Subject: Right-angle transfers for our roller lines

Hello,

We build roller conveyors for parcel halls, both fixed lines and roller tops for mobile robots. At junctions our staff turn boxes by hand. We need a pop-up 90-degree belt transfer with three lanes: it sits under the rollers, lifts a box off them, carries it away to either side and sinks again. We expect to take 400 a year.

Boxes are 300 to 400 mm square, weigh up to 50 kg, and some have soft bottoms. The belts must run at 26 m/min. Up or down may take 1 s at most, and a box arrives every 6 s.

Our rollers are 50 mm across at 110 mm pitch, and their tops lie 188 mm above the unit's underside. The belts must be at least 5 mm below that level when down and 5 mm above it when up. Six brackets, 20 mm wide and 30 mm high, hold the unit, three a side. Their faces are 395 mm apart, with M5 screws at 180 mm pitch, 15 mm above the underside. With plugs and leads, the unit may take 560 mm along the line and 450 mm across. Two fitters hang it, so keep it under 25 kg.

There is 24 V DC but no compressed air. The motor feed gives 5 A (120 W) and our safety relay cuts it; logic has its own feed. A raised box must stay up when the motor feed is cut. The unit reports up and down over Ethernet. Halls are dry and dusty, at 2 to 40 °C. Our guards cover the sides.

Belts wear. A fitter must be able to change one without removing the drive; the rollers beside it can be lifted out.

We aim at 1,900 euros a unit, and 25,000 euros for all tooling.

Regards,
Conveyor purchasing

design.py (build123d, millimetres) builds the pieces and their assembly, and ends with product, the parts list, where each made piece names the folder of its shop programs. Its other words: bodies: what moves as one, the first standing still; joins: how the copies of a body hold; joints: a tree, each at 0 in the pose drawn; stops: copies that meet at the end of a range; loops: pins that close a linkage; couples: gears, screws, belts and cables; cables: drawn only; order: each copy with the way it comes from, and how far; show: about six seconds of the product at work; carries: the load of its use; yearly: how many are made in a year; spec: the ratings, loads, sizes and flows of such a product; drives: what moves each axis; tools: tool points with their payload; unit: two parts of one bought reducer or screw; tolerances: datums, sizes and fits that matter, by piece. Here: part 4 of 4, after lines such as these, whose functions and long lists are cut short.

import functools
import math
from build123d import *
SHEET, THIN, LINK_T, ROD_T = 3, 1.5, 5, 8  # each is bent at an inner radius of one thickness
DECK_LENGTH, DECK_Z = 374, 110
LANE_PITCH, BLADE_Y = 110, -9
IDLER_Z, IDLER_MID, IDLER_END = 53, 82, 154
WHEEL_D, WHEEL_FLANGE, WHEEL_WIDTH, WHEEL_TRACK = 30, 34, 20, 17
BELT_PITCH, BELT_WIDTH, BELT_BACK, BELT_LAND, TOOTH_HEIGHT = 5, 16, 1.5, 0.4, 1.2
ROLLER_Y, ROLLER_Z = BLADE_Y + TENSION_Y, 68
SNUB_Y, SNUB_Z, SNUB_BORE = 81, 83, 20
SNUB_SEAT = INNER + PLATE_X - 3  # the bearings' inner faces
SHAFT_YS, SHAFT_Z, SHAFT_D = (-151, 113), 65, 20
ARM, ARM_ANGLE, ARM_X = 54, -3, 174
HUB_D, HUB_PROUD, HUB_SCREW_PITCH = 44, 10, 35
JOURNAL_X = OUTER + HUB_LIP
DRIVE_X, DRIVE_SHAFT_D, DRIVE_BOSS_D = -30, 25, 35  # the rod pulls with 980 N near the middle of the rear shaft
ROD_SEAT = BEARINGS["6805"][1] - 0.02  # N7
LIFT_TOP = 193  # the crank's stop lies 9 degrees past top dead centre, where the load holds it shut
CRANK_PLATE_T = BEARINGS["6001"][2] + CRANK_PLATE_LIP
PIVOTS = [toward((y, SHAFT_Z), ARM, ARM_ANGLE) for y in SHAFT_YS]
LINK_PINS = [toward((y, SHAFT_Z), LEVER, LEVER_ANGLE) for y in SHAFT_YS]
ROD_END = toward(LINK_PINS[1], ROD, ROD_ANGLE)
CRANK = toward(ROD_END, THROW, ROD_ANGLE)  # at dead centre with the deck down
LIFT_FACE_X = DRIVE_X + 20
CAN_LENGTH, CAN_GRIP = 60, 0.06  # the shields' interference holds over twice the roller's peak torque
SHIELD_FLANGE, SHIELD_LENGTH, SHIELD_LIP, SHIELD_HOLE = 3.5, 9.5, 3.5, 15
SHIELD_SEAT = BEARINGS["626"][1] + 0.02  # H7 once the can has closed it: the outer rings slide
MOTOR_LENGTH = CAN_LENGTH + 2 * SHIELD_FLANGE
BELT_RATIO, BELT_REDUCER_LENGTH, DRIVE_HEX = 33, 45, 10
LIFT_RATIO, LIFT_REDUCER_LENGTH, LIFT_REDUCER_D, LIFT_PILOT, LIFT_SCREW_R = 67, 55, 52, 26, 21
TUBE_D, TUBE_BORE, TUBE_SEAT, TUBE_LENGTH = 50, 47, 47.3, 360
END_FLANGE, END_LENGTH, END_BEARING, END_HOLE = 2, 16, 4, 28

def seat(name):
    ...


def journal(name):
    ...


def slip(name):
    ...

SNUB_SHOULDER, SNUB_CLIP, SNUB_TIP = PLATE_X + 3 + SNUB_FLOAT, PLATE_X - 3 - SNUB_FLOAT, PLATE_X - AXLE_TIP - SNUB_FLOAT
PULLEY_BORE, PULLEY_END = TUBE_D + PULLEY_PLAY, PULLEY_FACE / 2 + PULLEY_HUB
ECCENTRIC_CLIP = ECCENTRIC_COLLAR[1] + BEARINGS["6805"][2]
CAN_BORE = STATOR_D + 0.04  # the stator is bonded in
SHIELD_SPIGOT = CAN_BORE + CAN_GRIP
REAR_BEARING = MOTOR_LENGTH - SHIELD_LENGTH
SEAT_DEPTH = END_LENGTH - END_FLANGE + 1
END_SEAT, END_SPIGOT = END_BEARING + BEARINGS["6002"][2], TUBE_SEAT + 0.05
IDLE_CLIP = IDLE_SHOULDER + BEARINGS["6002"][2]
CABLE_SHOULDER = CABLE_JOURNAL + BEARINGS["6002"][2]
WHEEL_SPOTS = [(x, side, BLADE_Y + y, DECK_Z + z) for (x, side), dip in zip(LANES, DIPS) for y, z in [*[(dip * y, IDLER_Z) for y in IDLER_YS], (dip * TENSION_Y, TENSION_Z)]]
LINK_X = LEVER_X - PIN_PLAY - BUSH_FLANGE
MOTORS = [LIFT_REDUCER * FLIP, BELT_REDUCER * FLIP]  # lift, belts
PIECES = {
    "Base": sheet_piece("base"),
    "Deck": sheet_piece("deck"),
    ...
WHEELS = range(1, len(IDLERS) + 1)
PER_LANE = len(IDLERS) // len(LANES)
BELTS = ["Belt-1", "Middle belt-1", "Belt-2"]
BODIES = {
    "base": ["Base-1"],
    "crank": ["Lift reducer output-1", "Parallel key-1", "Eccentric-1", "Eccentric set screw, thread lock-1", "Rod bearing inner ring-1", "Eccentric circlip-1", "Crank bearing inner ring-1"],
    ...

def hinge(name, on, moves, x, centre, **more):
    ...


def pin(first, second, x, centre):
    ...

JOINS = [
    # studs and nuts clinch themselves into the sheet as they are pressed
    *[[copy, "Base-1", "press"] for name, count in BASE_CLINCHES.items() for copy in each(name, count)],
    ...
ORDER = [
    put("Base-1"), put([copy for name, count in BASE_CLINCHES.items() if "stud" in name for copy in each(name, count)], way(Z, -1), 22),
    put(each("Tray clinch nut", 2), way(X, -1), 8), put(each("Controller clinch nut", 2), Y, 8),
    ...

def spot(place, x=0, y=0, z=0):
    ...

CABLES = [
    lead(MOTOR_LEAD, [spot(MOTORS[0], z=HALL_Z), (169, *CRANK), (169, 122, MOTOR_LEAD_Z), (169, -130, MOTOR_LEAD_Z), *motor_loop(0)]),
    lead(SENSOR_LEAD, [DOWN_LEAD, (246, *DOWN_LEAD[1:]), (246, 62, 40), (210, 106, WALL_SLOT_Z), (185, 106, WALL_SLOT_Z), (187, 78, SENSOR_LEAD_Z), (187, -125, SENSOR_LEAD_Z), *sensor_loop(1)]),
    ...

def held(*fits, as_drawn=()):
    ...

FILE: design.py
TOLERANCES = {  # fits, whose interference or play is in their sizes
    "Bearing hub": held((seat("6001"), "JS7", HUB_PROUD / 2)),
    "Idler wheel": held((seat("6900"), "JS7", 0)),
    "Snub roller": held((seat("6900"), "JS7", SNUB_SEAT + 3, -SNUB_SEAT - 3)),
    **dict.fromkeys(("Motor shield", "Rear motor shield"), held((SHIELD_SEAT, "JS7", SHIELD_LIP + 3), (SHIELD_SPIGOT, "js7", SHIELD_FLANGE + 2))),
    "Motor can": held((CAN_BORE, "JS7", CAN_LENGTH / 2)),
    "Roller end": held((seat("6002"), "JS7", END_SEAT - 3), (END_SPIGOT, "js7", END_LENGTH / 2)),
    "Roller tube": held((TUBE_SEAT, "JS7", SEAT_DEPTH / 2, TUBE_LENGTH - SEAT_DEPTH / 2), as_drawn=[{"at": [0, 0, TUBE_LENGTH / 2], "d": TUBE_D, "size": [-0.15, 0.15]}]),
    "Drive pulley": held((PULLEY_BORE, "H8", 0)),
    "Connecting rod": held((ROD_SEAT, "JS7", ROD_T / 2)),
    **dict.fromkeys(("Rock shaft", "Drive shaft"), held((journal("6001"), "js6", JOURNAL_X + 3, -JOURNAL_X - 3))),
    "Rotor shaft": held((journal("626"), "js6", SHIELD_LIP + 3, REAR_BEARING + 3)),
    "Eccentric": held((journal("6805"), "js6", ECCENTRIC_CLIP - 3)),
    "Crank plate": held((seat("6001"), "JS7", CRANK_PLATE_T / 2)),
    "Idler axle": held((slip("6900"), "js6", 0)),
    "Snub axle": held((slip("6900"), "js6", SNUB_SHOULDER - 3)),
    "Idle shaft": held((slip("6002"), "js6", IDLE_CLIP - 3)),
    "Cable shaft": held((slip("6002"), "js6", CABLE_SHOULDER - 3)),
    "together": [["Roller tube", "Coupler"], ["Base", "Floor rail"], ["Floor rail", "Motor bracket"], ["Base", "Motor bracket"]],
}
BELT_TOP = DECK_Z + IDLER_Z + WHEEL_D / 2 + TOOTH_HEIGHT + BELT_LAND + BELT_BACK
PAYLOAD, DECK_MASS = 50, 11

product = {
    "name": "Pop-up 90-degree belt transfer, three lanes, 24 V",
    "yearly": 400,
    "pieces": PIECES,
    "bodies": BODIES,
    "joins": JOINS,

    "joints": [
        hinge("lift", "base", "crank", LIFT_FACE_X, CRANK, range=[0, LIFT_TOP]),  # down at 0, over the crest at 184, up on the stop
        hinge("lift rotor", "base", "lift rotor", spot(MOTORS[0], z=MOTOR_LENGTH / 2)[0], CRANK),
        hinge("rod eye", "crank", "rod", DRIVE_X, ROD_END),
        hinge("front shaft", "base", "front rocker", 0, (SHAFT_YS[0], SHAFT_Z)),
        hinge("rear shaft", "base", "rear rocker", 0, (SHAFT_YS[1], SHAFT_Z)),
        hinge("right link pin", "rear rocker", "right link", LINK_X - LINK_T / 2, LINK_PINS[1]),
        hinge("left link pin", "rear rocker", "left link", LINK_T / 2 - LINK_X, LINK_PINS[1]),
        hinge("deck pivot", "rear rocker", "deck", 0, PIVOTS[1]),
        hinge("belts", "deck", "roller", 0, (ROLLER_Y, ROLLER_Z)),
        hinge("roller rotor", "deck", "roller rotor", spot(MOTORS[1], z=MOTOR_LENGTH / 2)[0], (ROLLER_Y, ROLLER_Z)),
        hinge("snub roller", "deck", "snub roller", 0, (SNUB_Y, SNUB_Z)),
        # each lane's ninth wheel is set in its slot and clamped by its screw; here it stands as set
        *[hinge(f"idler {n}", "deck", f"idler {n}", x, (y, z)) for n, (x, _, y, z) in enumerate(WHEEL_SPOTS, 1)],
    ],
    "stops": [{"joint": "lift", "at": LIFT_TOP, "between": ["Eccentric-1", "Stop buffer-1"]}],
    "loops": [
        pin("rod", "rear rocker", DRIVE_X, LINK_PINS[1]),
        pin("right link", "front rocker", LINK_X - LINK_T / 2, LINK_PINS[0]),
        pin("left link", "front rocker", LINK_T / 2 - LINK_X, LINK_PINS[0]),
        pin("deck", "front rocker", 0, PIVOTS[0]),
    ],
    "couples": [
        {"follows": "lift rotor", "drive": "lift", "ratio": LIFT_RATIO, "between": ["Lift reducer sun-1", "Lift reducer output-1"], "unit": True},
        {"follows": "roller rotor", "drive": "belts", "ratio": BELT_RATIO, "between": ["Belt reducer sun-1", "Belt reducer output-1"], "unit": True},
        {"follows": "snub roller", "drive": "belts", "between": ["Snub roller-1", "Drive pulley-2"], "belt": BELTS[1], "crossed": True},  # all three belts turn it
        *[{"follows": f"idler {n}", "drive": "belts", "between": [f"Idler wheel-{n}", f"Drive pulley-{(n - 1) // PER_LANE + 1}"], "belt": BELTS[(n - 1) // PER_LANE], "crossed": n % PER_LANE == 0} for n in WHEELS],
    ],
    # 0.12 N m running and 0.17 starting, through three planetary stages at 72% and through two at 83%.
    # Payload and deck ask about 4.4 N m of the lift at mid-stroke, and press the raised crank onto its stop with 0.6 N m. The up sensor starts the ramp, and the crank creeps onto the buffer.
    # The belts pull 99 N at 26 m/min; a soft carton that lays 490 N on the wheels drags about 15 N at an assumed 0.03.
    "drives": [
        {"joint": "lift", "by": ["Stator-1", "Rotor-1"], "rated": 5.8, "peak": 8.2, "speed": 270},
        {"joint": "belts", "by": ["Stator-2", "Rotor-2"], "rated": 3.3, "peak": 4.7, "speed": 743},
    ],
    "tools": [{"on": BELTS[1], "at": [0, BLADE_Y, BELT_TOP], "payload_kg": PAYLOAD}],
    "carries": [{"on": BELTS, "newtons": round(9.81 * PAYLOAD)}],
    # Rails: 24 V motor feed, 5 A, from the line's supply through its safety relay, which is the stop circuit; 24 V logic feed, 0.3 A, from the same supply.
    # Both come in under the right wiring lid, over the tie saddle, to the terminal on the controller board, which makes 12 V, 1 A for gates and Hall boards and 3.3 V, 1 A for the logic.
    # Lift motor, 3.5 A, 5 A starting: bridge A, upper right socket, first lead. Belt motor, the same: bridge B, upper left socket, fourth lead, socket in the far wall, third lead. Phase cores are 0.5 mm2.
    # Each Hall board takes 12 V, 17 mA from its lead's fourth core, and returns it through whichever phase is low, so it stays awake while the motor brakes by shorting its windings.
    # It sends the rotor's angle and the motor's temperature as coded 20 mA pulses on that core. The motors work in turn, a few seconds a parcel, and rest when one passes 90 C.
    # Down sensor, 9 mA: lower right socket, second lead. Up sensor, 9 mA: lower left socket, fifth lead. The network plugs into the RJ45 jack under the left wiring lid.
    # Supply and network cables belong to the line. Its guard covers the gap between deck and base, which closes to 2.5 mm.
    "cables": CABLES,
    "order": ORDER,
    "tolerances": TOLERANCES,
    "show": [
        {"move": {"lift": LIFT_TOP}, "seconds": 0.75},
        {"move": {"belts": 1440}, "seconds": 2, "steady": True},
        {"move": {"lift": 0}, "seconds": 0.75},
        {"move": {"lift": LIFT_TOP}, "seconds": 0.75},
        {"move": {"belts": 360}, "seconds": 1.5, "steady": True},
        {"move": {"lift": 0}, "seconds": 0.75},
    ],
    "spec": {"grams": 20600, "volts": 24, "watts": 120, "celsius": [2, 40],
             "work": [{"drive": "lift", "by": "motor", "out": "rear shaft", "travel": 15, "newtons": round(9.81 * (PAYLOAD + DECK_MASS) * ARM), "rated": 5800}]},
}
